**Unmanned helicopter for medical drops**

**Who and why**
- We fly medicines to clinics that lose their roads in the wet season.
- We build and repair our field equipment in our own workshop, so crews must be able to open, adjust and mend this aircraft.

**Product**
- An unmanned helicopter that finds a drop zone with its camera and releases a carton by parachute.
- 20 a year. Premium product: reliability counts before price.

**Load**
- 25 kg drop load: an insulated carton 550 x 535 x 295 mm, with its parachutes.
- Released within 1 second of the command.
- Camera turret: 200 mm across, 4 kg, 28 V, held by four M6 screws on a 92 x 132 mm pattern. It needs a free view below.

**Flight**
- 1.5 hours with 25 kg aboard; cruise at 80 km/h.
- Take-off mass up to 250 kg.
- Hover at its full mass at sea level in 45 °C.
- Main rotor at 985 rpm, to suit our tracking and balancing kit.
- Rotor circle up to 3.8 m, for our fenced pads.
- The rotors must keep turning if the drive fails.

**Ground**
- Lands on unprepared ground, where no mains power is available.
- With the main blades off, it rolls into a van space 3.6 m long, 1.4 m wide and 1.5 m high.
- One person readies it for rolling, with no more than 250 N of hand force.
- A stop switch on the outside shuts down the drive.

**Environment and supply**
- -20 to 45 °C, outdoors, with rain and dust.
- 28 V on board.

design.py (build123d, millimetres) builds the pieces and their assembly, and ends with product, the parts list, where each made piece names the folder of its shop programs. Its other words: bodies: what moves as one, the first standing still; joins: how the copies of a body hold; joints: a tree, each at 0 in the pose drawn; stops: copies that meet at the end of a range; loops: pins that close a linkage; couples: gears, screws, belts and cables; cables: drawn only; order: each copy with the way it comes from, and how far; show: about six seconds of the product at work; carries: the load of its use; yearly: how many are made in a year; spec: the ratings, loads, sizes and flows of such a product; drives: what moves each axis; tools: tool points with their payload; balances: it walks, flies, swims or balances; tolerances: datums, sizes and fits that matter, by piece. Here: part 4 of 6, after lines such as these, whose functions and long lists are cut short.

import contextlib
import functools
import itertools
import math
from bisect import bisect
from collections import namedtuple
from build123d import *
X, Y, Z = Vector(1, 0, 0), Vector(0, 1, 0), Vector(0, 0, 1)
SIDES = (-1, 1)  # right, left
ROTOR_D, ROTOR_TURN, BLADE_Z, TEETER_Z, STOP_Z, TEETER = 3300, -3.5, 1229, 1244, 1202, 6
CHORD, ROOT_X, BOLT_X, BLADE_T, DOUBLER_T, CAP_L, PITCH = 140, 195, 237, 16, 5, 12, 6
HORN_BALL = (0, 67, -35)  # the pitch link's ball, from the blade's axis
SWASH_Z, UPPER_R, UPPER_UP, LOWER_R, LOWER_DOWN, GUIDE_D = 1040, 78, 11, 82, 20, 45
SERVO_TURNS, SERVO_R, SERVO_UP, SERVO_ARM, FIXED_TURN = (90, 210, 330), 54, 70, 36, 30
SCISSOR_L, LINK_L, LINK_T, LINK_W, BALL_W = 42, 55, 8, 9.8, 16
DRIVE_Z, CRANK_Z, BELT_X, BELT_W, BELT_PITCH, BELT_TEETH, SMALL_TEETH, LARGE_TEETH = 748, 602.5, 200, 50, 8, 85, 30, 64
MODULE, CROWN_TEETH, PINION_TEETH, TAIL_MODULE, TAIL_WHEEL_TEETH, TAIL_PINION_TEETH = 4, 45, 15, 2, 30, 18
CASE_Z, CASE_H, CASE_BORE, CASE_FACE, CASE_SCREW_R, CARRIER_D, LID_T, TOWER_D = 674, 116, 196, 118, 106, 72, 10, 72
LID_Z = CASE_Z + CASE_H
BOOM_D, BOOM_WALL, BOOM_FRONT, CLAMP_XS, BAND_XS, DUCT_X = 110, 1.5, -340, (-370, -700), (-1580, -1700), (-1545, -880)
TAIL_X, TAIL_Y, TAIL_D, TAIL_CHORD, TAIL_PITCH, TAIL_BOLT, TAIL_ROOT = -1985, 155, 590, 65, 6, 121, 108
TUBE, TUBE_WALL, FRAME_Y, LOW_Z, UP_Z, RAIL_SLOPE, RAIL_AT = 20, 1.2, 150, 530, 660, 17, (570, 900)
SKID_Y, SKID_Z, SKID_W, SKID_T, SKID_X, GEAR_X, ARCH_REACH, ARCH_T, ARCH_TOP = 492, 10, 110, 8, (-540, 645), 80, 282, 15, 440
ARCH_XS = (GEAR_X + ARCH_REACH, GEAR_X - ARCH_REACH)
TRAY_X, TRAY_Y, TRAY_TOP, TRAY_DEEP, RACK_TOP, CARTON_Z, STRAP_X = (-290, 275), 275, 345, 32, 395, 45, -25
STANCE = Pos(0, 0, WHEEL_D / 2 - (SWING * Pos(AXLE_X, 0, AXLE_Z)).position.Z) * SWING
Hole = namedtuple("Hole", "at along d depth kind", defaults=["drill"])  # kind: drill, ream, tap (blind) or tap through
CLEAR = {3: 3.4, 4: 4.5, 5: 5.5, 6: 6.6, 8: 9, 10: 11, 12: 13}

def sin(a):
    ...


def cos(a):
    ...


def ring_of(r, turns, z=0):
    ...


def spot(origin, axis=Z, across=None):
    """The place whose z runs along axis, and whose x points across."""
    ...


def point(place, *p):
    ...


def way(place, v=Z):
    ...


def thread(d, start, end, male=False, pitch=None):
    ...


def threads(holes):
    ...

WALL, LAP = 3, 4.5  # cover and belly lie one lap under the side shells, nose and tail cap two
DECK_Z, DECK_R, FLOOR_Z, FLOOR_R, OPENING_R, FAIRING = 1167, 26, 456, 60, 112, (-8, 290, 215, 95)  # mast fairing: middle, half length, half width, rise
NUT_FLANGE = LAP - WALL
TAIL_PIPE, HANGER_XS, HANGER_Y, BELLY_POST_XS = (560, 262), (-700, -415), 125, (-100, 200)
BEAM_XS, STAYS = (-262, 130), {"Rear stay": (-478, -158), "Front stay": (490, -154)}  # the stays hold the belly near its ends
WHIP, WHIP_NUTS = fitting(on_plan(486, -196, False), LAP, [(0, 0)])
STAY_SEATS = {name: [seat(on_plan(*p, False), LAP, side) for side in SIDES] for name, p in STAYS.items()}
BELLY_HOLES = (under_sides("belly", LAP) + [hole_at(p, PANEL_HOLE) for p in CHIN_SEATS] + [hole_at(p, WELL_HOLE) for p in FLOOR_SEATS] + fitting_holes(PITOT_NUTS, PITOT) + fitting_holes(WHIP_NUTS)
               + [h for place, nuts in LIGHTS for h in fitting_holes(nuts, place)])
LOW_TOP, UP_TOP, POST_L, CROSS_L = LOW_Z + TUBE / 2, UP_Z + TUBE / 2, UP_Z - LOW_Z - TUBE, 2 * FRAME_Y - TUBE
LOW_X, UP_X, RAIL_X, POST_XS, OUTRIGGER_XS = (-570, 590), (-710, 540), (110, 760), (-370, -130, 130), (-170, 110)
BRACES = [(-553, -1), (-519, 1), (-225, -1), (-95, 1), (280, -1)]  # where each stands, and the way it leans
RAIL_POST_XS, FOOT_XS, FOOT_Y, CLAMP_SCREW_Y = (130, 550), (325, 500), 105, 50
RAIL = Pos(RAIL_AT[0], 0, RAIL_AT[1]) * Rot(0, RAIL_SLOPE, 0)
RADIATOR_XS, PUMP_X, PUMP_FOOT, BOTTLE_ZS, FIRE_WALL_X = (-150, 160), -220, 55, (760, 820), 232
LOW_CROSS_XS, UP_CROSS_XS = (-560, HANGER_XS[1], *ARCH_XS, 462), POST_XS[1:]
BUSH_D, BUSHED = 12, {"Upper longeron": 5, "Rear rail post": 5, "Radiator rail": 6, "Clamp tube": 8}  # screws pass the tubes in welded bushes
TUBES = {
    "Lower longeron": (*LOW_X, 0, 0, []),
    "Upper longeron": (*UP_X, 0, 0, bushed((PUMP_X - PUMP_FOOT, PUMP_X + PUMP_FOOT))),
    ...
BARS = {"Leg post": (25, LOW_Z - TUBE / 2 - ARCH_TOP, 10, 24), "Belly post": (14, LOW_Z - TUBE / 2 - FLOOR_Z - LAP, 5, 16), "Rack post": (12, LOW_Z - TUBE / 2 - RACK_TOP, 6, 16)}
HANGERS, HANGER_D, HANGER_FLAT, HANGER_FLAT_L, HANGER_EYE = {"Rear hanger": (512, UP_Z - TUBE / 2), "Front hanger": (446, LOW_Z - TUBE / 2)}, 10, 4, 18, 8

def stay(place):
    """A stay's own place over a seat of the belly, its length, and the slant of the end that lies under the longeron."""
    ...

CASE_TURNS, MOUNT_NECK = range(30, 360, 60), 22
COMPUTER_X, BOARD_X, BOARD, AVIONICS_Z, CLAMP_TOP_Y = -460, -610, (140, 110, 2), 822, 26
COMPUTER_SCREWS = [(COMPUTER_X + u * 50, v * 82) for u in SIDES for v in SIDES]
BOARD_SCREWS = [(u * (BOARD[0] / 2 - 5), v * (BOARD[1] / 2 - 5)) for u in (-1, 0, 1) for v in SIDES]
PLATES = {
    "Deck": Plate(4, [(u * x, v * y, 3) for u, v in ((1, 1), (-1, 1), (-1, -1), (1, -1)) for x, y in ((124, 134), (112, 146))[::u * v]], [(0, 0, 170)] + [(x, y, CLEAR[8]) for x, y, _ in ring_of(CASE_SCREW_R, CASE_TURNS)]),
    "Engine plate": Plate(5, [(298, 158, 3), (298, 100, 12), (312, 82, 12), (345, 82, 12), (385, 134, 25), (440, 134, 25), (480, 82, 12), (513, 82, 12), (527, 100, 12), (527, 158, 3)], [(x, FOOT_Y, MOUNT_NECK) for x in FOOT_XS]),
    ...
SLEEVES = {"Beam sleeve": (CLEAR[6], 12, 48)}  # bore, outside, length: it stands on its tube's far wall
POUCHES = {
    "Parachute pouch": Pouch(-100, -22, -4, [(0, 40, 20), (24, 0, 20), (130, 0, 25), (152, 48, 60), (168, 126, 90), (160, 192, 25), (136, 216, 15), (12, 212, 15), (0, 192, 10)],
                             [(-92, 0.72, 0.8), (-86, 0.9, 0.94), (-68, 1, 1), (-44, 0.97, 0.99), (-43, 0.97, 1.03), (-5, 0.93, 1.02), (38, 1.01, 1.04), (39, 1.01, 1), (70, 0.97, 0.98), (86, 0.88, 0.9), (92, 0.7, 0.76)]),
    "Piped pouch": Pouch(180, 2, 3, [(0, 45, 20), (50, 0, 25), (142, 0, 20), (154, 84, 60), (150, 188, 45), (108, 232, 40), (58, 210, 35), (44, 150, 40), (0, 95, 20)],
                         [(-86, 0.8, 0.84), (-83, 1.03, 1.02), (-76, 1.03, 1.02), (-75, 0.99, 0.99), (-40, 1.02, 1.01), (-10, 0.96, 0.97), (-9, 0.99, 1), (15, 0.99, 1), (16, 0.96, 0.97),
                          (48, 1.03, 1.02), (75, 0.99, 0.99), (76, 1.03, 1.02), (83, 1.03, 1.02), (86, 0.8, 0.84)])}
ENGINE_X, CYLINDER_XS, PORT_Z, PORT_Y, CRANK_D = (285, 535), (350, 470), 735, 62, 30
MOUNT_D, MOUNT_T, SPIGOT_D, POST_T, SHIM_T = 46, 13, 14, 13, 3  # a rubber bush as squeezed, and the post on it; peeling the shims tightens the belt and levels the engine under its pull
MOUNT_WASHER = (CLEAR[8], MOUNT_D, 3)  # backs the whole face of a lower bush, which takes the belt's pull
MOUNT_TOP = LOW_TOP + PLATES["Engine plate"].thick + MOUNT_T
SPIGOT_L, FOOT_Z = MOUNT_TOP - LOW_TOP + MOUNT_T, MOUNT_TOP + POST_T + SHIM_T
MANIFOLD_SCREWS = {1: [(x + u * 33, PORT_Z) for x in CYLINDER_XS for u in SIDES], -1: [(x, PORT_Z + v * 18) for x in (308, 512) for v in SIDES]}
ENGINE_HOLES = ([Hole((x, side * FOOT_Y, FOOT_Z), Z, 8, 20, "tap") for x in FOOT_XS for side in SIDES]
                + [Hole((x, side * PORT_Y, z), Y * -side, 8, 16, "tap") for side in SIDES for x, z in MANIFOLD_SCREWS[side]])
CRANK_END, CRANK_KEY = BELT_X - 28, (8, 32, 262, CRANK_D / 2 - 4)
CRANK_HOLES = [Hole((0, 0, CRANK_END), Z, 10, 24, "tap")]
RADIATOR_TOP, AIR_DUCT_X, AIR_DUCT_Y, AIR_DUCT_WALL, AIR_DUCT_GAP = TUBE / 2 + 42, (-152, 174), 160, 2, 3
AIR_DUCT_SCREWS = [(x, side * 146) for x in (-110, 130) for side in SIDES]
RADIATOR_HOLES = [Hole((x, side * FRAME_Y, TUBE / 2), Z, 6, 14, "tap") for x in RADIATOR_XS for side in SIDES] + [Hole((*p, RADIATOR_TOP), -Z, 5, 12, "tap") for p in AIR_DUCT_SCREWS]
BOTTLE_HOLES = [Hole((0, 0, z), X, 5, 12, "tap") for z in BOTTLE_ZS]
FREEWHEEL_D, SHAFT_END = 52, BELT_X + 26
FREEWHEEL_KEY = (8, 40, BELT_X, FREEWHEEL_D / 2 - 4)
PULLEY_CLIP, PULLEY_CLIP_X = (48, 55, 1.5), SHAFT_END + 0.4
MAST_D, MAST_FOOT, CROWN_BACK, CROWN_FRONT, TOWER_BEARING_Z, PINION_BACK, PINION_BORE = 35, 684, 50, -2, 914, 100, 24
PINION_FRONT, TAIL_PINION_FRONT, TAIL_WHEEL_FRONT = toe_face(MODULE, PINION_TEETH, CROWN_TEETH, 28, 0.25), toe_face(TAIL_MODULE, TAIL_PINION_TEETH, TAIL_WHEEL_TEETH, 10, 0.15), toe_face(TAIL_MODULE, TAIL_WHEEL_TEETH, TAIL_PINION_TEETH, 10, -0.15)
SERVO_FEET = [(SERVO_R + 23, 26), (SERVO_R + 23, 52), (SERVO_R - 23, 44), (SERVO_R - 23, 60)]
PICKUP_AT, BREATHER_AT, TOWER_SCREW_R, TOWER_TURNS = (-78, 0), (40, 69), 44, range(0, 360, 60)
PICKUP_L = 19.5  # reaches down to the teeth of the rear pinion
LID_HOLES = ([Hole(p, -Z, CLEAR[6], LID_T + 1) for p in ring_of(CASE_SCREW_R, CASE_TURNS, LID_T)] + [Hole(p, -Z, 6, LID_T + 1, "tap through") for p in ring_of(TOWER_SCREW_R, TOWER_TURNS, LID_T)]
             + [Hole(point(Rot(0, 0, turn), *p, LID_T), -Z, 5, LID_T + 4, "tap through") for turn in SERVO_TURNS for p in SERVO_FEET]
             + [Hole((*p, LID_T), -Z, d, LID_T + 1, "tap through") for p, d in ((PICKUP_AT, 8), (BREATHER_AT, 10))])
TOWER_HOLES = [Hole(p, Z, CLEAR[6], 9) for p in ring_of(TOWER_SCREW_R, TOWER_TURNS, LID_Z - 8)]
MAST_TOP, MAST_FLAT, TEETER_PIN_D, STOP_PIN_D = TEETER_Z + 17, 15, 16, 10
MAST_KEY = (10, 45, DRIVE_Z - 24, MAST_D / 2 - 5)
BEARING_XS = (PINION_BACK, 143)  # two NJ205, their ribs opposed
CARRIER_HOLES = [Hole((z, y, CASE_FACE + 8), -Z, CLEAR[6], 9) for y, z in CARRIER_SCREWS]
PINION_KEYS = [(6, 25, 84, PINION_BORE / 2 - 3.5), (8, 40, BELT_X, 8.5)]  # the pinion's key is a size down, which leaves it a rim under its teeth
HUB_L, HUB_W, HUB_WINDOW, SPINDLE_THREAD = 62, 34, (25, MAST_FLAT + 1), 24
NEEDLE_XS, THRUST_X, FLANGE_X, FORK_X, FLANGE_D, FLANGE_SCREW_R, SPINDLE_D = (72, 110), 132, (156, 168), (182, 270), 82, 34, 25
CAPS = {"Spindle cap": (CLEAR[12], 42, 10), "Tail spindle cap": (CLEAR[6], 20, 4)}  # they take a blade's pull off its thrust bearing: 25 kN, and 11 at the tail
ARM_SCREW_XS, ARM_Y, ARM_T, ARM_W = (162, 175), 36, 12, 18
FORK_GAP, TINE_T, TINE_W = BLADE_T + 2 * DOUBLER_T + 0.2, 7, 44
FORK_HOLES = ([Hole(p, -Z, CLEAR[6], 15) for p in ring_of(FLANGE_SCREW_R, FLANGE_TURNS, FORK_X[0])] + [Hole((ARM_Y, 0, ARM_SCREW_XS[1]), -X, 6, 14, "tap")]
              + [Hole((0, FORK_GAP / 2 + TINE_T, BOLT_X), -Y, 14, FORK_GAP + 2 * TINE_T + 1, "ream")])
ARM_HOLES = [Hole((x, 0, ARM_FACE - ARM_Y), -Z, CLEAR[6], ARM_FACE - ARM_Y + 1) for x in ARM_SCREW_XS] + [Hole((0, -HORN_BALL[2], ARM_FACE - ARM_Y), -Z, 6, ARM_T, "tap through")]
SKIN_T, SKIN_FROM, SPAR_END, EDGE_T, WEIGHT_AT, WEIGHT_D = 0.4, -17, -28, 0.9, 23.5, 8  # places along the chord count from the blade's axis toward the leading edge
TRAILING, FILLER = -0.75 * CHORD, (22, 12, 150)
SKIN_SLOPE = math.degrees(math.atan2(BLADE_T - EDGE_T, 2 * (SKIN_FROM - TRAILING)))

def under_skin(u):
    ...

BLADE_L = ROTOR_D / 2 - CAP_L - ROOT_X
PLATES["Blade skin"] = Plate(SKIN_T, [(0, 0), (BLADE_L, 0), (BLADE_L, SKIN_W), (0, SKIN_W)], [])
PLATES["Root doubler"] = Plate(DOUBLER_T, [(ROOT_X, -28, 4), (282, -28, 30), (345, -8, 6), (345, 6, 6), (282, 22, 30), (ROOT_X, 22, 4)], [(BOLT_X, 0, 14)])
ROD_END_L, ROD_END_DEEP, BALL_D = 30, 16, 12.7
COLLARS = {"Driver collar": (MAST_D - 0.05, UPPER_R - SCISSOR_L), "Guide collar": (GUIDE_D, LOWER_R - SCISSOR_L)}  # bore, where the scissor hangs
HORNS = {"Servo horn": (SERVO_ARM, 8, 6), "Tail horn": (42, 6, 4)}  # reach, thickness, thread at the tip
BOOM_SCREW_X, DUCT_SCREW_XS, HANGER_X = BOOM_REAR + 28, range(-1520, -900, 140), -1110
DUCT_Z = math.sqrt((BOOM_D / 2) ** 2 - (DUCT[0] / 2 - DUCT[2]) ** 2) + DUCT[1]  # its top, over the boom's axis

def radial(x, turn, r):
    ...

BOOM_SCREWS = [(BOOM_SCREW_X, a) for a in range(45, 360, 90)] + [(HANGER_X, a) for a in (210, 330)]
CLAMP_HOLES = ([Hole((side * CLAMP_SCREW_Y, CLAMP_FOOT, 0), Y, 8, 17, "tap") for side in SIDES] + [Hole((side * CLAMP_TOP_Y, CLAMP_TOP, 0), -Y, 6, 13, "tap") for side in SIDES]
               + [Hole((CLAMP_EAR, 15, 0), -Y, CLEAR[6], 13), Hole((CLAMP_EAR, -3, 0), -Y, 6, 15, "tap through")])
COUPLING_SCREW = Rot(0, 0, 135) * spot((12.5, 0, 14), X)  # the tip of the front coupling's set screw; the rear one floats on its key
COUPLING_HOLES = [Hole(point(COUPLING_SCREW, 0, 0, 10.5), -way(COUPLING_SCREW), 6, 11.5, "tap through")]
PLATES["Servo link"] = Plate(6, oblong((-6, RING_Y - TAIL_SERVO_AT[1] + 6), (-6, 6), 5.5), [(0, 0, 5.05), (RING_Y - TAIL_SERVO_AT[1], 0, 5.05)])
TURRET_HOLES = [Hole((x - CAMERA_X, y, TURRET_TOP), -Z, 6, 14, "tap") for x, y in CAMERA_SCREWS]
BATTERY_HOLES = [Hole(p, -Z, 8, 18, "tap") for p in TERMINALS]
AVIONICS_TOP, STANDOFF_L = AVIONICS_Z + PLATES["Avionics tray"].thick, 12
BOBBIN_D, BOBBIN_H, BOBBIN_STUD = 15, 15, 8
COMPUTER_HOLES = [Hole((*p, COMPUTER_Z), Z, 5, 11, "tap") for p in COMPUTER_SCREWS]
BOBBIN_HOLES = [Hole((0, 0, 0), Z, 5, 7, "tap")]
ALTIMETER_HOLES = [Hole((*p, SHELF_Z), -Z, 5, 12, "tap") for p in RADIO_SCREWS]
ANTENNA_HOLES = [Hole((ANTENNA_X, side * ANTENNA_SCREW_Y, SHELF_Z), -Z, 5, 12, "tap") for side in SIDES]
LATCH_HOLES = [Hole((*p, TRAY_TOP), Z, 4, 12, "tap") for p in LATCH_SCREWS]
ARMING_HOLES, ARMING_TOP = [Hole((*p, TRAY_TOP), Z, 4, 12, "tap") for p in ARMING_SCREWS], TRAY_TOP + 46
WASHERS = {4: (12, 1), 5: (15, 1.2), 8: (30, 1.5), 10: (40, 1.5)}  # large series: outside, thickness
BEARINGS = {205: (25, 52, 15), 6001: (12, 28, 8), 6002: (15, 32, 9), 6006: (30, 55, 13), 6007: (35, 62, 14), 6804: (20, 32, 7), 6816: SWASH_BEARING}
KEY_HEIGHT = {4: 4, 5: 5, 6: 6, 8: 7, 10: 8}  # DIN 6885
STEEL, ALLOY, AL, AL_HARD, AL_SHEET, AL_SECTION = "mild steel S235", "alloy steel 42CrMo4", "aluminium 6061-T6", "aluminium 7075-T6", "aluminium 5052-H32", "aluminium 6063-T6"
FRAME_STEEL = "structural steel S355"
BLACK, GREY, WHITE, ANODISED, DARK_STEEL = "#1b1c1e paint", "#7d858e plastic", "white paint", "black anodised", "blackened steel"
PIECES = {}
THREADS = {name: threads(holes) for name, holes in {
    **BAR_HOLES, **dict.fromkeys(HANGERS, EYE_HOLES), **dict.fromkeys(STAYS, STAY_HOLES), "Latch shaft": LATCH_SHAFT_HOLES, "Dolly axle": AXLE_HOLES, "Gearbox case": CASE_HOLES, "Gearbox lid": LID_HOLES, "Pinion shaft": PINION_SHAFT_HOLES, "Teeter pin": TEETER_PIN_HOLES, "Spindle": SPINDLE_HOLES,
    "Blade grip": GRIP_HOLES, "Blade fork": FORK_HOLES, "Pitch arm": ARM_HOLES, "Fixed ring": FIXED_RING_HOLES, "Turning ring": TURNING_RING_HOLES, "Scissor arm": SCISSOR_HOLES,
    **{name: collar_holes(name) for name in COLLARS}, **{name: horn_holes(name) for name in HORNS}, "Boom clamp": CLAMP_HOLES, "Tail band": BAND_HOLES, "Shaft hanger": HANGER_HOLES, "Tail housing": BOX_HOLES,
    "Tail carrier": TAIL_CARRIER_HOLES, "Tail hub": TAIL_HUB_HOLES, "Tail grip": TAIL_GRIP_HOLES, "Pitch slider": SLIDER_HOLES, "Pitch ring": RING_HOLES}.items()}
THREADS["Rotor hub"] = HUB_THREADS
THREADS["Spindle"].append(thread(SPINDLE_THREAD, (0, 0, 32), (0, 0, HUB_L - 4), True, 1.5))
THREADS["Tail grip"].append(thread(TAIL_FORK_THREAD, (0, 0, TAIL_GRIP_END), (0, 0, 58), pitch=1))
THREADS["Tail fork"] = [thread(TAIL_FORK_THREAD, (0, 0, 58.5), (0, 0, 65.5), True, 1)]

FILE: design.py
def made(material, finish, *names):
    for name in names:
        PIECES[name] = {"folder": name.lower().replace(" ", "_"), "material": material, "finish": finish, **({"threads": THREADS[name]} if name in THREADS else {})}


def bought(name, what, material=None, finish=None, grams=None, tapped=(), **words):
    entry = {"bought": what, "material": material, "finish": finish, "grams": grams, "threads": threads(tapped), **words}
    PIECES[name] = {word: value for word, value in entry.items() if value}
    return name


def unit(what, material, finish, parts):
    """The parts of one bought unit: name, grams, tapped holes."""
    for name, grams, *tapped in parts:
        bought(name, what, material, finish, grams, *tapped)


made("ASA", GREY, "Right shell", "Left shell", "Top cover")
made("ASA", "#1c1d1f plastic", "Belly", "Nose", "Tail cap")
made("PA12", "white plastic", "Spine plate", "Blade tip", "Air duct")
made("foam", "#d8d4c4 foam", "Blade core")
made("brass C360", "brass", "Nose weight")
made("acetal (POM)", "white plastic", "Latch block")
made("HDPE", "#e4e1d5 plastic", "Fuel tank")
made(FRAME_STEEL, BLACK, *TUBES, *BARS, *HANGERS, *STAYS, "Deck", "Engine plate")
made(STEEL, BLACK, "Camera plate", "Battery tray", "Fire wall", "Dolly cheek", "Dolly axle", "Dolly grip")
made("stainless steel 304", "stainless steel", "Cargo hook", "Strap anchor")
made(AL, BLACK, "Leg arch", "Skid", "Dolly lug", "Boom")
made(AL_SHEET, BLACK, "Shelf")
made(AL_SHEET, ANODISED, "Antenna plate")
made(AL_SHEET, WHITE, "Blade skin")
made(AL, "aluminium", "Gearbox case", "Gearbox lid", "Pinion carrier", "Mast tower", "Shaft hanger", "Drive tube", "Bearing sleeve", "Engine post", "Avionics tray", "Boom clamp", "Root filler", "Latch shaft")
made(AL, ANODISED, "Tail housing", "Tail carrier", "Bearing cap", "Tail band", "Servo link", "Root doubler")
made(AL, "#b9bec4 paint", "Fin")
made(AL_SHEET, "#6d7782 paint", "Cargo tray")
made(AL_SECTION, "aluminium", "Rack beam")
made(AL, WHITE, "Main blade")
made(AL_SECTION, WHITE, "Tail blade")
made(AL_SECTION, BLACK, "Cable duct")
made(AL_HARD, ANODISED, "Rotor hub", "Blade grip", "Blade fork", "Pitch arm", "Fixed ring", "Turning ring", "Ball link", "Scissor arm", *COLLARS, *HORNS, "Tail grip", "Tail fork", "Pitch ring")
made(ALLOY, DARK_STEEL, "Mast", "Pinion shaft", "Teeter pin", "Spindle", "Tail input shaft", "Tail rotor shaft", "Tail hub", *CAPS)
made(STEEL, DARK_STEEL, "Pitch weight")
made(ALLOY, "steel", "Seal sleeve")
made("phosphor bronze", "phosphor bronze", "Teeter bush", "Pitch slider")
made("FR4", "green plastic", "Power board")

unit("two-stroke twin petrol motor, liquid-cooled, injected, 41 kW at 6300 rpm, with starter and 28 V 1 kW generator", "aluminium", "aluminium", [("Engine", 24000, ENGINE_HOLES), ("Crankshaft", 6000, CRANK_HOLES)])
bought("Peel shim", f"laminated shim washer 8.4 x {MOUNT_D} x {SHIM_T}, in leaves of 0.05", "stainless steel", "stainless steel", 38)
bought("Mount bush", f"half of a two-piece silicone rubber engine mount, 70 Shore A, {MOUNT_D} x {MOUNT_T + 1}, neck {MOUNT_NECK}, bore {SPIGOT_D}", "silicone", "black rubber", 26)
bought("Mount washer", "snubbing washer of a two-piece engine mount, {} x {} x {}".format(*MOUNT_WASHER), "steel", "zinc steel", 38)
bought("Bobbin", f"rubber-metal isolator {BOBBIN_D} x {BOBBIN_H}, M5 stud and M5 nut, 40 Shore A", "steel", "black rubber", 8, threads=[*threads(BOBBIN_HOLES), thread(5, (0, 0, BOBBIN_H), (0, 0, BOBBIN_H + BOBBIN_STUD), True)])
bought("Latch pin", "ball-lock pin 10 x 35 with T handle and push button", "stainless steel", "stainless steel", 55)
bought("Tail plug", "sealed circular connector pair, 4 pins, 28 V 7 A, in its clip", "aluminium", "#7c848c paint", 45)
unit("arming switch box 28 V 5 A with relay and green lamp, CAN", "aluminium", "#26282b paint", [("Arming box", 210, ARMING_HOLES), ("Arming lamp", 20)])
PIECES["Arming lamp"].update(material="PC", finish="#1f9a3c plastic")
bought("Silencer", "engine's manifold and silencer, stainless, lagged inside a heat shield", "stainless steel", "stainless steel", 4800)
bought("Intake", "engine's throttle bodies, injectors, 24 V throttle servo and air filter", "aluminium", "dark grey paint", 2400)
bought("Radiator", "radiator 360 x 330 with expansion tank and fan 24 V 120 W, filled", "aluminium", "#2a2c2f paint", 5600, RADIATOR_HOLES)
bought("Overflow bottle", "coolant overflow bottle 0.25 l with bracket", "HDPE", "white plastic", 220, BOTTLE_HOLES)
bought("Tank plug", "expanding filler plug 25 with vent and pick-up tube", "rubber NBR", "black rubber", 70)
bought("Tank strap", "webbing strap 20 wide with cam buckle", "fabric", "black fabric", 60, flexible=True)
bought("Fuel pump", "fuel pump 24 V 40 W, 3 bar, with filter and regulator", "aluminium", "aluminium", 560)
unit("centrifugal clutch 120, 100 N m, bore 30, with timing pulley 8M 30 teeth", "steel", "steel", [("Clutch rotor", 2700), ("Clutch drum", 2300)])
bought("Belt", f"timing belt round-tooth 8 mm, {BELT_W} wide, endless, {BELT_TEETH * BELT_PITCH} long, {BELT_TEETH} teeth, high-torque grade", "rubber", "black rubber", 190, flexible=True)
bought("Large pulley", f"timing pulley 8M, {LARGE_TEETH} teeth, for a {BELT_W} belt, bore {FREEWHEEL_D} keyed, with shoulder and ring groove", "aluminium", "aluminium", 1100)
bought("Freewheel", "sprag freewheel with bearings 25 x 52 x 54, 300 N m, keyed inside and out", "steel", "steel", 620)
for name, module, teeth, grams in (("Crown wheel", MODULE, CROWN_TEETH, 3350), ("Bevel pinion", MODULE, PINION_TEETH, 400), ("Tail wheel", TAIL_MODULE, TAIL_WHEEL_TEETH, 160), ("Tail pinion", TAIL_MODULE, TAIL_PINION_TEETH, 60)):
    bought(name, f"bevel gear module {module}, {teeth} teeth, case-hardened, keyed", "steel", "steel", grams)
bought("Front coupling", "flexible disc coupling 46, bores 25 keyed and 25, 40 N m", "aluminium", "aluminium", 260, COUPLING_HOLES)
bought("Rear coupling", "flexible disc coupling 46, bores 15 keyed and 25, 40 N m", "aluminium", "aluminium", 250)
for name, what, d, length, grams in (("Drain plug", "magnetic drain plug M12", 12, 12, 20), ("Breather", "breather M10", 10, 10, 18), ("Speed pickup", "Hall speed pickup M8, 5 to 30 V", 8, PICKUP_L, 20)):
    bought(name, what, "steel", "zinc steel", grams, threads=[thread(d, (0, 0, 0), (0, 0, -length), True)])
for name, what, case, end, tapped in (("Swash", "brushless servo actuator 28 V 100 W, 20 N m, CAN, absolute encoder", 640, 8.8, ()), ("Tail", "brushless servo actuator 28 V 40 W, 6 N m, CAN, absolute encoder", 360, 6.8, ()),
                                      ("Latch", "servo actuator 28 V 15 W, 4 N m, CAN", 280, None, LATCH_HOLES)):
    unit(what, "aluminium", "#26282b paint", [(f"{name} servo", case, tapped), (f"{name} output", 18, [Hole((0, 0, end), -Z, 4, 12, "tap")] if end else ())])
unit("camera turret 200, stabilised, daylight and thermal, 28 V 60 W, with a servo motor and a slip ring in each axis", "aluminium", "#6f7783 paint", [("Turret base", 1100, TURRET_HOLES), ("Turret yoke", 1000), ("Turret ball", 1900)])
unit("ribbed air tyre 2.50-4 on a bolted steel rim with ball bearings, 220 x 65, for a 20 axle", "steel", "zinc steel", [("Wheel rim", 780), ("Wheel bearings", 242), ("Wheel tyre", 650)])
PIECES["Wheel tyre"].update(material="rubber", finish="black rubber")
bought("Battery", "LiFePO4 starter battery 25.6 V 20 Ah with protection board and thermistor", "ABS", "black plastic", 5200, BATTERY_HOLES)
bought("Terminal fuse", "twin fuse block for a battery terminal, 125 A and 50 A, 58 V", "PA6", "red plastic", 110)
bought("Master breaker", "push-pull circuit breaker 28 V 40 A, sealed, 12 mm barrel", "PA6", "black plastic", 60, threads=[thread(12, (0, 0, 0), (0, 0, 11), True, 1)])
bought("Breaker nut", "nut M12 x 1 of the circuit breaker", "brass", "nickel", 3, threads=[thread(12, (0, 0, 0), (0, 0, 4), pitch=1)])
bought("Flight computer", "flight computer 28 V 25 W with inertial, air-data and satellite sensors, CAN", "aluminium", "dark grey paint", 1700, COMPUTER_HOLES)
bought("Radio", "data link radio 28 V 30 W", "aluminium", "#22302a paint", 1200)
bought("Radar altimeter", "radar altimeter 28 V 10 W", "aluminium", "#7c848c paint", 1100, ALTIMETER_HOLES)
bought("Link antenna", "dipole antenna in a tube 46 x 770", "glass fibre", "#69737e paint", 520, ANTENNA_HOLES)
bought("Stop button", "emergency stop button, sealed, 16 mm barrel, 30 mm head, twist release, 2 NC", "PA6", "red plastic", 22, threads=[thread(16, (0, 0, 0), (0, 0, -12), True, 1)])

bought("Button nut", "ring nut M16 x 1 of the stop button", "PA6", "black plastic", 2, threads=[thread(16, (0, 0, 0), (0, 0, 4), pitch=1)])
bought("Satellite antenna", "satellite navigation antenna, aviation flange, 5 V", "ASA", "white plastic", 200)
bought("Position light", "LED position light and strobe 28 V 8 W", "PC", "#a9b89a plastic", 70)
bought("Pitot", "pitot-static tube with mast", "aluminium", "#868b92 paint", 110)
bought("Whip antenna", "whip antenna 360, M5 stud", "stainless steel", "black paint", 90, threads=[thread(5, WHIP.position, point(WHIP, 0, 0, -12), True)])
bought("Air probe", "air temperature probe, M5 stud", "stainless steel", "stainless steel", 18, threads=[thread(5, (0, 0, 0), (0, 0, -12), True)])
bought("Ground socket", "ground power socket 28 V 20 A with dust cap", "aluminium", "black paint", 45)
bought("Carton", "carton of medicines 550 x 535 x 295, insulated", "card", "#8b5a2b paint", 18000, prop=True)
for name in POUCHES:
    bought(name, "packed cargo parachute", "fabric", "#39412f fabric", 900, prop=True)
unit("cargo strap 25 wide with sewn eyes and a padded cam buckle", "PA6", "black plastic", [("Strap", 70), ("Buckle", 90)])
PIECES["Strap"].update(material="fabric", finish="#1c3f94 fabric", flexible=True)
for number, (d, outside, width) in BEARINGS.items():
    for ring, share in (("inner", 0.3), ("outer", 0.7)):
        if number == 205:
            bought(f"Bearing {number} {ring}", f"cylindrical roller bearing NJ205, {d} x {outside} x {width}", "bearing steel", "steel", 140 * share)
        elif number in (6006, 6007, 6816):
            bought(f"Bearing {number} {ring}", f"ball bearing {number} 2RS, {d} x {outside} x {width}", "bearing steel", "steel", 150 * share)
        else:
            bought(f"Bearing {number} {ring}", f"BEARING {number}")
for name, what, grams in (("Grip needles", "needle bearing 25 x 32 x 20, drawn cup HK2520", 33), ("Tail needles", "needle bearing 10 x 14 x 10, drawn cup HK1010", 4)):
    bought(name, what, "bearing steel", "bright steel", grams)
for name, what, grams in (("Grip thrust", "axial cylindrical roller bearing 81205, 25 x 47 x 15", 55), ("Tail thrust", "axial needle bearing AXK1024 between two 3.5 races, 10 x 24 x 9", 10)):
    unit(what, "bearing steel", "ground steel", [(f"{name} housing washer", grams), (f"{name} shaft washer", grams)])
unit("spherical plain bearing GE45, 45 x 68 x 32, lined", "bearing steel", "steel", [("Swash ball", 220), ("Swash race", 190)])
unit("spherical plain bearing 6 x 16, wide inner ring, lined", "bearing steel", "steel", [("Link ball", 6), ("Link race", 4)])
unit("female rod end M6, bore 6, wide ball, 6.8 kN", "steel", "zinc steel", [("Rod end", 20, [Hole((ROD_END_L, 0, 0), -X, 6, ROD_END_DEEP, "tap")]), ("Rod end ball", 6)])
for name, what, grams in (("Race ring", "bore 68", 10), ("Inner ring clip", "shaft 80", 13), ("Outer ring clip", "bore 100", 17), ("Slider clip", "shaft 20", 1), ("Pitch ring clip", "bore 32", 2), ("Pulley clip", "bore 52", 6)):
    bought(name, f"spiral retaining ring for {what}", "spring steel", "steel", grams, flexible=True)
bought("Shaft seal", "rotary shaft seal 30 x 52 x 7, type A, fkm", "rubber FKM", "black rubber", 22)
BLADE_BOLTS = {"Blade bolt": (14, 60, 40, 100), "Tail blade bolt": (8, 30, 17, 17)}  # thread, length, plain shank, grams
for name, (d, length, plain, grams) in BLADE_BOLTS.items():
    bought(name, f"close-tolerance socket bolt M{d} x {length}, plain shank {plain}, class 12.9", "steel", "steel", grams, threads=[thread(d, (0, 0, -plain), (0, 0, -length), True)])
bought("Set screw", "ISO4026 M6x8")
bought("Small set screw", "ISO4026 M4x5")
bought("Duct screw", "TAPPING 2.9x16", finish=DARK_STEEL)
bought("Stop pin", "ISO2338 10x60")
bought("Hub pin", "ISO2338 5x24")
bought("Fork pin", "ISO2338 3x32")
bought("Jam nut", "ISO4035 M6")
bought("Washer M8", "ISO7089 M8")
bought("Washer M14", "ISO7089 M14")
bought("Rubber washer", "sealing washer 5 x 16 x 1.5", "rubber EPDM", "black rubber", 0.4)
bought("Grommet", "rubber grommet, bore 5, for a 9.6 hole", "rubber EPDM", "black rubber", 0.5)
CABLE_BUSH = (25, 28.4, 20)
bought("Cable bush", "rubber sleeve, bore 25, for a 28 hole, 20 long", "rubber EPDM", "black rubber", 5)
bought("Boom seal", "rubber edge channel 7 x 8 for a 3 wall, cut from the roll", "rubber EPDM", "black rubber", 15)
for name, flange in (("Well nut", NUT_FLANGE), ("Tall well nut", NUT_FLANGE + LAP)):
    bought(name, f"rubber well nut M5, 10 x 12, flange 14 x {flange}", "rubber EPDM", "black rubber", 2.5, [Hole((0, 0, flange), -Z, 5, 12 + flange, "tap")])
bought("Standoff", f"brass pillar M3 x {STANDOFF_L}, tapped through, 5.5 across flats", "brass", "brass", 2.1, [Hole((0, 0, 0), Z, 3, STANDOFF_L, "tap")])
for d in sorted(set(BUSHED.values())):
    bought(f"Frame bush M{d}", f"steel spacer tube, bore {CLEAR[d]}, outside {BUSH_D}, {TUBE} long", STEEL, BLACK, round((BUSH_D**2 - CLEAR[d] ** 2) * 0.123))
for name, (inside, outside, length) in SLEEVES.items():
    bought(name, f"aluminium spacer tube, bore {inside}, outside {outside}, {length} long", "aluminium", "aluminium", round((outside**2 - inside**2) * length * 0.0021))
DUCT_SPACER = (3.2, 5, 9.5)
bought("Duct spacer", "aluminium spacer tube, bore {}, outside {}, {} long".format(*DUCT_SPACER), "aluminium", "aluminium", 0.3)
bought("Spacer", "aluminium round spacer M4 x 24, plain, outside 8", "aluminium", ANODISED, 2.3)

# ---------------------------------------------------------------- places, joints and order of assembly

PLACES, BODIES, JOINS, STEPS = {}, {"frame": []}, [], [[]]
JOINTS, LOOPS, STOPS = [], [], []
HERE = Location()


def at(p):
    return list(point(STANCE, *p))


def toward(v):
    return list(way(STANCE, Vector(v).normalized()))


def lay(name, place=HERE, body="frame", **joins):
    """Places a copy; joins: the kind of join, and the copies that it is made with."""
    PLACES.setdefault(name, []).append(STANCE * place)
    copy = f"{name}-{len(PLACES[name])}"
    BODIES.setdefault(body, []).append(copy)
    JOINS.extend([copy, other, kind] for kind, others in joins.items() for other in ([others] if isinstance(others, str) else others))
    return copy


def put(copies, come, travel):
    """The next step; come: the way it comes from, its path, or how it is made in place."""
    how = {"in_place": come} if isinstance(come, str) else {"path": [list(way(STANCE, v)) for v in come]} if isinstance(come, list) else {"from": toward(come), "travel": travel}
    STEPS[-1].append({"put": list(copies), **how})


def fit(name, place=HERE, body="frame", come=None, travel=80, **joins):
    copy = lay(name, place, body, **joins)
    put([copy], come or way(place), travel)
    return copy


def fit_all(name, places, body="frame", come=None, travel=80, **joins):
    if come is None and any(way(p).dot(way(places[0])) < 0.99999 for p in places):
        return [fit(name, p, body, None, travel, **joins) for p in places]
    copies = [lay(name, p, body, **joins) for p in places]
    put(copies, come or way(places[0]), travel)
    return copies


@contextlib.contextmanager
def group(name, come, travel=0):
    STEPS.append([])
    yield
    steps = STEPS.pop()
    STEPS[-1].append({"group": name, "steps": steps})
    put(["@" + name], come, travel)


def joint(name, on, place, span=None, kind="hinge", **words):
    """A joint about the place's z; the body that it moves has its name."""
    JOINTS.append({"name": name, "type": kind, "on": on, "moves": name, "at": at(place.position), "axis": toward(way(place)), **({"range": span} if span else {}), **words})
    return name


def loop(first, second, place, **words):
    LOOPS.append({"between": [first, second], "at": at(place.position), "axis": toward(way(place)), **words})


def heads(place, holes, d):
    """Where the heads of the screws lie that pass through these holes."""
    return [place * spot(h.at, -Vector(h.along)) for h in holes if h.kind == "drill" and h.d == CLEAR[d]]


def screws(d, length, places, body="frame", **words):
    """Class 12.9; every screw into metal goes in with thread lock."""
    return fit_all(bought(f"Screw M{d}x{length}", f"ISO4762 M{d}x{length}", **words), places, body, None, length + 4)


def nuts(d, places, body="frame", come=None, travel=None):
    return fit_all(bought(f"Lock nut M{d}", f"ISO10511 M{d}"), places, body, come, travel or 2 * d)


def behind(places, by):
    """The places for nuts, on the far side of what their screws pass."""
    return [p * Pos(0, 0, -by) * Rot(180, 0, 0) for p in places]


def large_washers(d, places, body="frame"):
    """Gives the places of the screws' heads on them."""
    outside, thick = WASHERS[d]
    fit_all(bought(f"Large washer M{d}", f"large washer M{d}, {outside} x {thick}, zinc steel", "steel", "zinc steel", round(outside**2 * thick / 180, 1)), places, body, travel=30)
    return [p * Pos(0, 0, thick) for p in places]


def end_screw(d, length, place, body):
    screws(d, length, large_washers(d, [place], body), body)


def end_cap(name, d, length, place, body):
    fit(name, place, body, travel=30)
    screws(d, length, [place * Pos(0, 0, CAPS[name][2])], body)


def blade_bolt(name, place, grip, washer, body):
    d, length, *_ = BLADE_BOLTS[name]
    fit(name, place, body, travel=length + 4)
    fit(f"Washer M{d}", behind([place], grip)[0], body, travel=2 * d)
    nuts(d, behind([place], grip + washer), body)


def shoulder_screw(length, place, body):
    name = bought(f"Shoulder screw 5x{round(length)}", f"fitted pivot screw M4, shoulder 5 x {length}", "steel", DARK_STEEL, 4, threads=[thread(4, (0, 0, -length), (0, 0, -length - 8), True)])
    fit(name, place, body, travel=22)


def key(shaft, place, sizes, body):
    """Tapped into a P9 keyway, which is drawn at the key's size"""
    width, length, middle, floor = sizes
    name = bought(f"Key {width}x{length}", f"round-ended key {width} x {KEY_HEIGHT[width]} x {length} to DIN 6885", "steel C45", "steel", round(width * KEY_HEIGHT[width] * length * 0.0075, 1))
    fit(name, place * Pos(-floor, 0, middle), body, way(place, -X), 30, press=shaft)


def bearing(number, place, turning, still, come, travel, shaft=(), housing=()):
    """A seat that is drawn at its ring's own size is k5 on a shaft and M7 in a bore"""
    rings = [lay(f"Bearing {number} inner", place, turning, press=shaft), lay(f"Bearing {number} outer", place, still, press=housing)]
    put(rings, come, travel)
    return rings


def pressed(first, second):
    JOINS.append([first, second, "press"])


def flat(name, z):
    return name, Pos(0, 0, z)


def upright(y):
    """For a plate drawn in (x, z), whose left face lies at y."""
    return spot((0, y, 0), -Y, X)


def fit_tube(name, place, **words):
    """A tube of the frame, with the bushes that are welded into it."""
    tube = fit(name, place, **words)
    if name in BUSHED:
        fit_all(f"Frame bush M{BUSHED[name]}", [place * Pos(h.at[0], 0, -TUBE / 2) for h in TUBES[name][-1]], travel=25, weld=tube)
    return tube


def fit_frame():
    across = Rot(0, 0, 90)
    low = [fit("Lower longeron", Pos(0, -FRAME_Y, LOW_Z))]
    cross = fit_all("Cross tube", [Pos(x, 0, LOW_Z) * across for x in LOW_CROSS_XS], come=Y, weld=low)
    low.append(fit("Lower longeron", Pos(0, FRAME_Y, LOW_Z), come=Y, weld=cross))
    up = []
    for side, longeron in zip(SIDES, low):
        y = side * FRAME_Y
        struts = fit_all("Post", [spot((x, y, LOW_TOP), Y, Z) for x in POST_XS], come=Z, weld=longeron)
        struts += fit_all("Brace", [spot((x, y, LOW_TOP), (lean, 0, -1), (lean, 0, 1)) for x, lean in BRACES], come=Z, weld=longeron)
        half = PLATES["Engine plate"].thick / 2
        fit("Engine plate", Pos(0, 0, LOW_TOP + half) * Rot(90 - 90 * side, 0, 0) * Pos(0, 0, -half), come=Z, weld=longeron)
        up.append(fit_tube("Upper longeron", Pos(0, y, UP_Z), weld=struts))
        posts = [fit_tube(name, spot((x, y, 0), -X, Z), come=Z, weld=on) for name, x, on in zip(("Rear rail post", "Front rail post"), RAIL_POST_XS, (up[-1], [longeron, up[-1]]))]
        fit_tube("Radiator rail", Pos(0, y, 0) * RAIL, come=Z, weld=posts)
        fit_all("Leg post", [Pos(x, y, ARCH_TOP) for x in ARCH_XS], come=-Z, weld=longeron)
        fit_all("Belly post", [Pos(x, y, FLOOR_Z + LAP) for x in BELLY_POST_XS], come=-Z, weld=longeron)
        fit_all("Rack post", [Pos(x, y, RACK_TOP) for x in BEAM_XS], come=-Z, weld=longeron)
        for name, places in STAY_SEATS.items():
            fit(name, stay(places[side > 0])[0], come=-Z, weld=longeron)
    fit_all("Outrigger", [Pos(x, 0, LOW_TOP + TUBE / 2) * across for x in OUTRIGGER_XS], come=Y, travel=520, weld=low)
    fit(*flat("Battery tray", UP_TOP), weld=up[0])
    fit("Fire wall", spot((FIRE_WALL_X, 0, 0), X, Y), come=Y, weld=[low[1], up[1]])
    fit(*flat("Camera plate", LOW_TOP), weld=low)
    bearers = fit_all("Cross tube", [Pos(x, 0, UP_Z) * across for x in UP_CROSS_XS], weld=up)
    clamp_tubes = [fit_tube("Clamp tube", Pos(x, 0, UP_Z) * across, weld=up) for x in CLAMP_XS]
    fit(*flat("Deck", UP_TOP), travel=60, weld=up + bearers)
    for (name, (eye, _)), x, on in zip(HANGERS.items(), HANGER_XS, (clamp_tubes[1], cross[1])):
        fit_all(name, [spot((x, side * HANGER_Y, eye - HANGER_EYE), Z, Y * side) for side in SIDES], come=-Z, weld=on)


ROTOR = Rot(0, 0, ROTOR_TURN)
PINION_TURN = Rot(0, 0, ROTOR_TURN * CROWN_TEETH / PINION_TEETH)
SHAFTS = {"input shaft": spot((0, 0, DRIVE_Z), X, Z), "tail shaft": spot((0, 0, DRIVE_Z), -X, -Z)}


def fit_gearbox():
    case_at, lid_at = Pos(0, 0, CASE_Z), Pos(0, 0, LID_Z)
    rotor = joint("main rotor", "frame", Pos(0, 0, TEETER_Z))
    with group("gearbox", Z, 420):
        case = fit("Gearbox case", case_at)
        fit("Drain plug", spot((0, 62, CASE_Z), -Z), travel=20)
        with group("mast", Z, 130):
            mast = fit("Mast", ROTOR, rotor)
            key(mast, ROTOR, MAST_KEY, rotor)
            fit("Crown wheel", ROTOR * spot((0, 0, DRIVE_Z), -Z, X), rotor, press=mast)
            bearing(6007, Pos(0, 0, MAST_FOOT), rotor, "frame", -Z, 30, mast, case)
            _, upper = bearing(6007, Pos(0, 0, TOWER_BEARING_Z), rotor, "frame", Z, 350, mast)
        for body, place in SHAFTS.items():
            out, turn = way(place), place * PINION_TURN
            joint(body, "frame", spot(place.position + out * CASE_FACE, X))
            with group(body, out, 70):
                carrier = fit("Pinion carrier", place)
                inner, _ = bearing(205, place * Pos(0, 0, BEARING_XS[0]), body, "frame", -out, 30, housing=carrier)
                shaft = fit("Pinion shaft", turn, body, travel=120, press=inner)
                bearing(205, place * Pos(0, 0, BEARING_XS[1]), body, "frame", out, 90, shaft, carrier)
                fit("Seal sleeve", turn, body, travel=75, glue=shaft)
                fit("Shaft seal", place * Pos(0, 0, 161), travel=70, press=carrier)
                for sizes in PINION_KEYS:
                    key(shaft, turn, sizes, body)
                fit("Bevel pinion", turn, body, -out, 45, press=shaft)
                end_screw(8, 16, turn * Pos(0, 0, PINION_FRONT) * Rot(180, 0, 0), body)
            screws(6, 20, heads(place, CARRIER_HOLES, 6))
        with group("lid", Z, 480):
            fit("Gearbox lid", lid_at)
            pressed(upper, fit("Mast tower", come=-Z, travel=310))
            screws(6, 16, heads(HERE, TOWER_HOLES, 6))
        screws(6, 20, heads(lid_at, LID_HOLES, 6))
        fit("Speed pickup", Pos(*PICKUP_AT, LID_Z + LID_T), travel=30)
        fit("Breather", Pos(*BREATHER_AT, LID_Z + LID_T), travel=20)
        turn = SHAFTS["input shaft"] * PINION_TURN
        with group("pulley", X, 60):
            # The freewheel's rings are drawn as one; in use the shaft overruns the pulley when the engine stops
            freewheel = fit("Freewheel", turn, "input shaft")
            key(freewheel, turn, FREEWHEEL_KEY, "input shaft")
            fit("Large pulley", turn, "input shaft", -X, press=freewheel)
            fit("Pulley clip", turn * Pos(0, 0, PULLEY_CLIP_X), "input shaft", "wound")
        end_screw(8, 16, turn * Pos(0, 0, SHAFT_END + 0.3), "input shaft")
    screws(8, 16, [spot(p, -Z) for p in ring_of(CASE_SCREW_R, CASE_TURNS, UP_TOP)])


def fit_engine():
    crank, feet = spot((0, 0, CRANK_Z), X, Z), [(x, side * FOOT_Y) for x in FOOT_XS for side in SIDES]
    body = joint("crankshaft", "frame", crank * Pos(0, 0, ENGINE_X[0]))
    fit_all("Mount bush", [Pos(*p, MOUNT_TOP - MOUNT_T) for p in feet], travel=30)
    fit_all("Engine post", [Pos(*p, MOUNT_TOP) for p in feet], travel=40)
    fit_all("Mount bush", [spot((*p, LOW_TOP), -Z) for p in feet], travel=30)
    fit_all("Peel shim", [Pos(*p, FOOT_Z - SHIM_T) for p in feet], travel=30)
    with group("engine", [Z * 12, X * 79, Z * 520]):
        put([lay("Engine"), shaft := lay("Crankshaft", crank, body)], Z, 80)
        key(shaft, crank, CRANK_KEY, body)
        # The clutch is drawn engaged, in one body; at idle its drum stands still
        put([lay("Clutch rotor", crank, body), lay("Clutch drum", crank, body)], -X, 120)
        end_screw(10, 20, crank * Pos(0, 0, CRANK_END) * Rot(180, 0, 0), body)
    washers = [spot((*p, LOW_TOP - MOUNT_T), -Z) for p in feet]
    fit_all("Mount washer", washers, travel=30)
    screws(8, 65, [p * Pos(0, 0, MOUNT_WASHER[2]) for p in washers])
    fit("Belt", crank * Pos(0, 0, BELT_X), come="wound")  # endless: it is slipped over the pulleys while the engine is still lifted
    for name, side in (("Silencer", 1), ("Intake", -1)):
        fit(name, come=Y * side, travel=260)
        screws(8, 20, [spot((x, side * (PORT_Y + 8), z), Y * side) for x, z in MANIFOLD_SCREWS[side]])
    fit("Radiator", RAIL, travel=100)
    for x, side in itertools.product(RADIATOR_XS, SIDES):
        screws(6, 30, [RAIL * spot((x, side * FRAME_Y, -TUBE / 2), -Z)])
    fit("Air duct", RAIL, travel=30)
    screws(5, 12, large_washers(5, [RAIL * Pos(*p, RADIATOR_TOP + 3) for p in AIR_DUCT_SCREWS]))
    fit("Overflow bottle", Pos(RAIL_POST_XS[0] + TUBE / 2, -FRAME_Y, 0), come=-Y)
    screws(5, 30, [spot((RAIL_POST_XS[0] - TUBE / 2, -FRAME_Y, z), -X) for z in BOTTLE_ZS])
    for side in SIDES:
        place = Pos(PUMP_X, side * FRAME_Y, UP_TOP) * Rot(0, 0, 90 - 90 * side)
        fit("Fuel pump", place)
        bolts = [place * Pos(u * PUMP_FOOT, 0, 4) for u in SIDES]
        screws(5, 35, bolts)
        nuts(5, behind(bolts, TUBE + 4), come=[Z * -13, Y * side * 250])


def rod_link(body, length, start, end, bodies):
    """Two rod ends on a threaded rod; start and end: the places of its balls, z along their screws."""
    along = (end.position - start.position).normalized()
    name = bought(f"Link rod {length}", f"ROD M6x{length}")
    with group(body, way(end) + way(start) if way(end).dot(way(start)) > 0.5 else way(end), 60):
        fit(name, spot((start.position + end.position) / 2 + along * length / 2, along), body)
        for ball_at, inward, on in zip((start, end), (along, -along), bodies):
            fit("Jam nut", spot(ball_at.position + inward * ROD_END_L, inward), body, -inward, 25)
            put([lay("Rod end", spot(ball_at.position, way(ball_at) - inward * way(ball_at).dot(inward), inward), body), lay("Rod end ball", ball_at, on)], -inward, 25)
    joint(body, bodies[0], spot(start.position, along), [-30, 30], "ball")
    loop(body, bodies[1], spot(end.position, along), type="ball")


def ball_link(body, place, ball_at, holder, come, travel):
    with group(body, come, travel):
        link = fit("Ball link", place, body)
        put([lay("Link race", place, body, press=link), lay("Link ball", ball_at, holder)], way(place), 25)
    loop(body, holder, ball_at, type="ball")


def scissor(name, collar, on, ring, turn, ball_r, ball_z, rise):
    """Keeps a ring of the swashplate in step with its collar, and lets it slide and tilt."""
    z, reach = ball_z + rise * LINK_L, COLLARS[collar][1]
    root, knee = turn * spot((reach, 5.1, z), Y, X), turn * spot((ball_r, 0, z), -Y)
    arm, link = joint(f"{name} arm", on, root), joint(f"{name} link", f"{name} arm", knee)
    fit("Scissor arm", root, arm, travel=30)
    shoulder_screw(10, root * Pos(0, 0, 9.9), on)
    ball_at = turn * spot((ball_r, 0, ball_z), X, Z * rise)
    ball_link(link, ball_at, ball_at, ring, way(ball_at), 50)
    shoulder_screw(10, knee * Pos(0, 0, 4.9), arm)
    screws(6, 30, [ball_at * Pos(0, 0, BALL_W / 2)], ring)


def fit_collar(name, place, body):
    fit(name, place, body, travel=MAST_TOP + 10 - place.position.Z)
    fit("Set screw", place * spot((-COLLARS[name][0] / 2 - 8, 0, 0), -X), body, travel=12)


SERVO_BASES = [Rot(0, 0, turn) * Pos(0, 0, LID_Z + LID_T) for turn in SERVO_TURNS]
OUTPUTS = [base * spot((SERVO_R, 17, SERVO_UP), -Y, X) for base in SERVO_BASES]


def fit_servos():
    for k, (base, output) in enumerate(zip(SERVO_BASES, OUTPUTS), 1):
        body = joint(f"swash servo {k}", "frame", output, [-37, 37])
        with group(body, Z, 480):
            put([lay("Swash servo", base), lay("Swash output", output, body)], Z, 80)
            fit("Servo horn", output * Pos(0, 0, 1), body, travel=20)
            end_screw(4, 10, output * Pos(0, 0, 9), body)
        screws(5, 12, [base * Pos(*p, 5) for p in SERVO_FEET])


def fit_swashplate():
    centre = Pos(0, 0, SWASH_Z)
    slide = joint("swash slide", "frame", centre, [-23, 23], "slide")
    fixed = joint("fixed ring", slide, centre, [-20, 20], "ball")
    turning = joint("turning ring", fixed, centre)
    guide_turn = Rot(0, 0, FIXED_TURN)
    fit_collar("Guide collar", guide_turn * Pos(0, 0, SWASH_Z - LOWER_DOWN - LINK_L), "frame")
    with group("swashplate", Z, 260):
        ring = fit("Fixed ring", centre, fixed)
        put([lay("Swash race", centre, fixed, press=ring), lay("Swash ball", centre, slide)], Z, 45)
        fit("Race ring", centre * Pos(0, 0, 12.5), fixed, "wound")
        with group("turning ring", Z, 40):
            outer = fit("Turning ring", ROTOR * centre, turning)
            bearing(6816, centre * Pos(0, 0, -5), fixed, turning, -Z, 30, ring, outer)
            fit("Outer ring clip", centre * Pos(0, 0, -6.6), turning, "wound")
        fit("Inner ring clip", centre * Pos(0, 0, 5), fixed, "wound")
    scissor("guide", "Guide collar", "frame", fixed, guide_turn, LOWER_R, SWASH_Z - LOWER_DOWN, -1)
    fit_collar("Driver collar", ROTOR * Pos(0, 0, SWASH_Z + UPPER_UP + LINK_L), "main rotor")
    scissor("driver", "Driver collar", "main rotor", turning, ROTOR, UPPER_R, SWASH_Z + UPPER_UP, 1)
    for k, (turn, output) in enumerate(zip(SERVO_TURNS, OUTPUTS), 1):
        low, high = output * Pos(SERVO_ARM, 0, 9 + BALL_W / 2), Rot(0, 0, turn) * spot((LOWER_R, 0, SWASH_Z - LOWER_DOWN), X)
        rod_link(f"servo rod {k}", 120, low, high, (f"swash servo {k}", fixed))
        screws(6, 25, [low * Pos(0, 0, BALL_W / 2)], f"swash servo {k}")
        screws(6, 30, [high * Pos(0, 0, BALL_W / 2)], fixed)


BLADES = [ROTOR * Pos(0, 0, BLADE_Z) * Rot(0, 0, turn) * Rot(PITCH, 0, 0) for turn in (0, 180)]


def thrust_bearing(name, place, grip, spindle):
    put([lay(f"{name} housing washer", place, grip), lay(f"{name} shaft washer", place, spindle)], way(place), 50)


def fit_head():
    pin = ROTOR * spot((0, 0, TEETER_Z), Y)
    hub = joint("teeter", "main rotor", pin, [-TEETER, TEETER])
    with group("head", Z, 90):
        block_copy = fit("Rotor hub", ROTOR, hub)
        for side in SIDES:
            out = way(pin) * side
            fit("Teeter bush", spot(pin.position + out * (MAST_FLAT + 0.1), out), hub, [out * -22, Z * 40], press=block_copy)
        for k, blade_at in enumerate(BLADES, 1):
            axis = blade_at * spot((0, 0, 0), X, Y)
            body = joint(f"blade {k}", hub, axis * Pos(0, 0, NEEDLE_XS[0]))  # drawn free; its link and the servos keep it between -10 and 22 degrees of pitch
            fit("Spindle", axis, hub, travel=40)
            with group(f"grip {k}", way(axis), 90):
                grip = fit("Blade grip", axis, body)
                for x, side in zip(NEEDLE_XS, SIDES):
                    fit("Grip needles", axis * Pos(0, 0, x), body, way(axis) * side, 70, press=grip)
            thrust_bearing("Grip thrust", axis * Pos(0, 0, THRUST_X), body, hub)
            end_cap("Spindle cap", 12, 30, axis * Pos(0, 0, THRUST_X + 15), hub)
            fit("Blade fork", axis, body, travel=30)
            screws(6, 25, heads(axis, FORK_HOLES, 6), body)
    fit("Teeter pin", pin, "main rotor", travel=80, press="Mast-1")
    end_screw(8, 16, pin * Pos(0, 0, -HUB_W - 0.3) * Rot(180, 0, 0), "main rotor")
    fit("Stop pin", ROTOR * spot((0, -30, STOP_Z), Y), "main rotor", way(pin), press="Mast-1")
    for k, blade_at in enumerate(BLADES, 1):
        arm = blade_at * spot((0, ARM_Y, 0), Y, X)
        fit("Pitch arm", arm, f"blade {k}", travel=40)
        screws(6, 35, heads(arm, ARM_HOLES, 6), f"blade {k}")
        low, high = ROTOR * Rot(0, 0, 180 * (k - 1)) * spot((0, UPPER_R, SWASH_Z + UPPER_UP), Y), blade_at * spot(HORN_BALL, Y)
        rod_link(f"pitch link {k}", 120, high, low, (f"blade {k}", "turning ring"))
        screws(6, 25, [high * Pos(0, 0, BALL_W / 2)], f"blade {k}")
        screws(6, 30, [low * Pos(0, 0, BALL_W / 2)], "turning ring")

def fit_blades():
    """Drawn straight and fast in their forks; at rest they droop, and in flight they lead and lag on their bolts"""
    for k, blade_at in enumerate(BLADES, 1):
        body = f"blade {k}"
        with group(body, way(blade_at, X), 110):
            blade_copy = fit("Main blade", blade_at, body)
            fit("Root filler", blade_at, body, way(blade_at, -X), FILLER[2] + 10, glue=blade_copy)
            fit("Nose weight", blade_at * spot((ROOT_X, WEIGHT_AT, 0), X), body, way(blade_at, X), BLADE_L + 10, glue=blade_copy)
            core = fit("Blade core", blade_at, body, way(blade_at, -Y), 30, glue=blade_copy)
            for side in SIDES:
                u, v = under_skin(SKIN_FROM - 0.1)
                skin_at = blade_at * spot((ROOT_X + BLADE_L * (side > 0), u, side * v), (0, -sin(SKIN_SLOPE), side * cos(SKIN_SLOPE)), X * -side)
                fit("Blade skin", skin_at, body, travel=20, glue=[blade_copy, core])
            for z, side in ((-BLADE_T / 2 - DOUBLER_T, -1), (BLADE_T / 2, 1)):
                fit("Root doubler", blade_at * Pos(0, 0, z), body, way(blade_at) * side, 20, glue=blade_copy)
            fit("Blade tip", blade_at * Pos(ROTOR_D / 2 - CAP_L, 0, 0), body, way(blade_at, X), 35, glue=blade_copy)
        blade_bolt("Blade bolt", blade_at * Pos(BOLT_X, 0, FORK_GAP / 2 + TINE_T), FORK_GAP + 2 * TINE_T, 2.5, body)


BOOM, TAIL = Pos(0, 0, DRIVE_Z), Pos(TAIL_X, 0, DRIVE_Z)
TAIL_IN = TAIL * spot((0, 0, 0), X, -Y)


def round_boom(x):
    return spot((x, 0, DRIVE_Z), X, Y)


def boom_screws(x):
    return [BOOM * spot(p, -inward) for p, inward in (radial(*s, BOOM_D / 2) for s in BOOM_SCREWS if s[0] == x)]


def fit_boom():
    coupling_at = SHAFTS["tail shaft"] * PINION_TURN * Pos(0, 0, BELT_X - 28)
    clamps = fit_all("Boom clamp", [round_boom(x) for x in CLAMP_XS], come=Z)
    screws(8, 35, [spot((x, side * CLAMP_SCREW_Y, UP_Z - TUBE / 2), -Z) for x in CLAMP_XS for side in SIDES])
    with group("boom", -X, 500):
        boom = fit("Boom", BOOM, clamp=clamps)
        with group("drive tube", -X, 1700):
            tube = fit("Drive tube", spot((0, 0, DRIVE_Z), X), "tail shaft")
            with group("middle bearing", -X, 830):
                hanger = fit("Shaft hanger", round_boom(HANGER_X))
                inner, _ = bearing(6006, round_boom(HANGER_X - 7), "tail shaft", "frame", -X, 30, housing=hanger)
                fit("Bearing sleeve", round_boom(HANGER_X - 7), "tail shaft", X, 40, press=inner, glue=tube)
            fit("Rear coupling", TAIL_IN * Pos(0, 0, 65), "tail shaft", -X, 40, glue=tube)
            fit("Front coupling", coupling_at, "tail shaft", X, 40, glue=tube)
        button_screws(10, boom_screws(HANGER_X))
        fit_all("Duct spacer", [BOOM * Pos(x, 0, BOOM_D / 2) for x in DUCT_SCREW_XS], travel=20)
        fit("Cable duct", BOOM * Pos(0, 0, DUCT_Z) * Rot(180, 0, 0), come=Z, travel=30)
        fit_all("Duct screw", [BOOM * Pos(x, 0, DUCT_Z) for x in DUCT_SCREW_XS], travel=20)
    screws(6, 30, [p for x in CLAMP_XS for p in heads(round_boom(x), CLAMP_HOLES, 6)])
    fit("Set screw", coupling_at * COUPLING_SCREW * Pos(0, 0, 8), "tail shaft", travel=20)
    with group("avionics", Z, 60):
        fit(*flat("Avionics tray", AVIONICS_Z))
        with group("computer", Z, 40):
            fit("Flight computer")
            fit_all("Bobbin", [Pos(*p, AVIONICS_TOP) for p in COMPUTER_SCREWS], come=-Z, travel=20)
        screws(5, 8, [spot((*p, AVIONICS_Z), -Z) for p in COMPUTER_SCREWS])
        posts = [Pos(BOARD_X + x, y, AVIONICS_TOP) for x, y in BOARD_SCREWS]
        fit_all("Standoff", posts)
        screws(3, 8, behind(posts, 3))
        fit("Power board", Pos(BOARD_X, 0, AVIONICS_TOP + STANDOFF_L))
        screws(3, 6, [p * Pos(0, 0, STANDOFF_L + BOARD[2]) for p in posts])
    screws(6, 12, [Pos(x, side * CLAMP_TOP_Y, AVIONICS_TOP) for x in CLAMP_XS for side in SIDES])
    return boom


def button_screws(length, places):
    """Those into metal go in with thread lock; rubber or nylon locks the others."""
    return fit_all(bought(f"Button screw M5x{length}", f"ISO7380 M5x{length}", finish=DARK_STEEL), places, travel=length + 4)
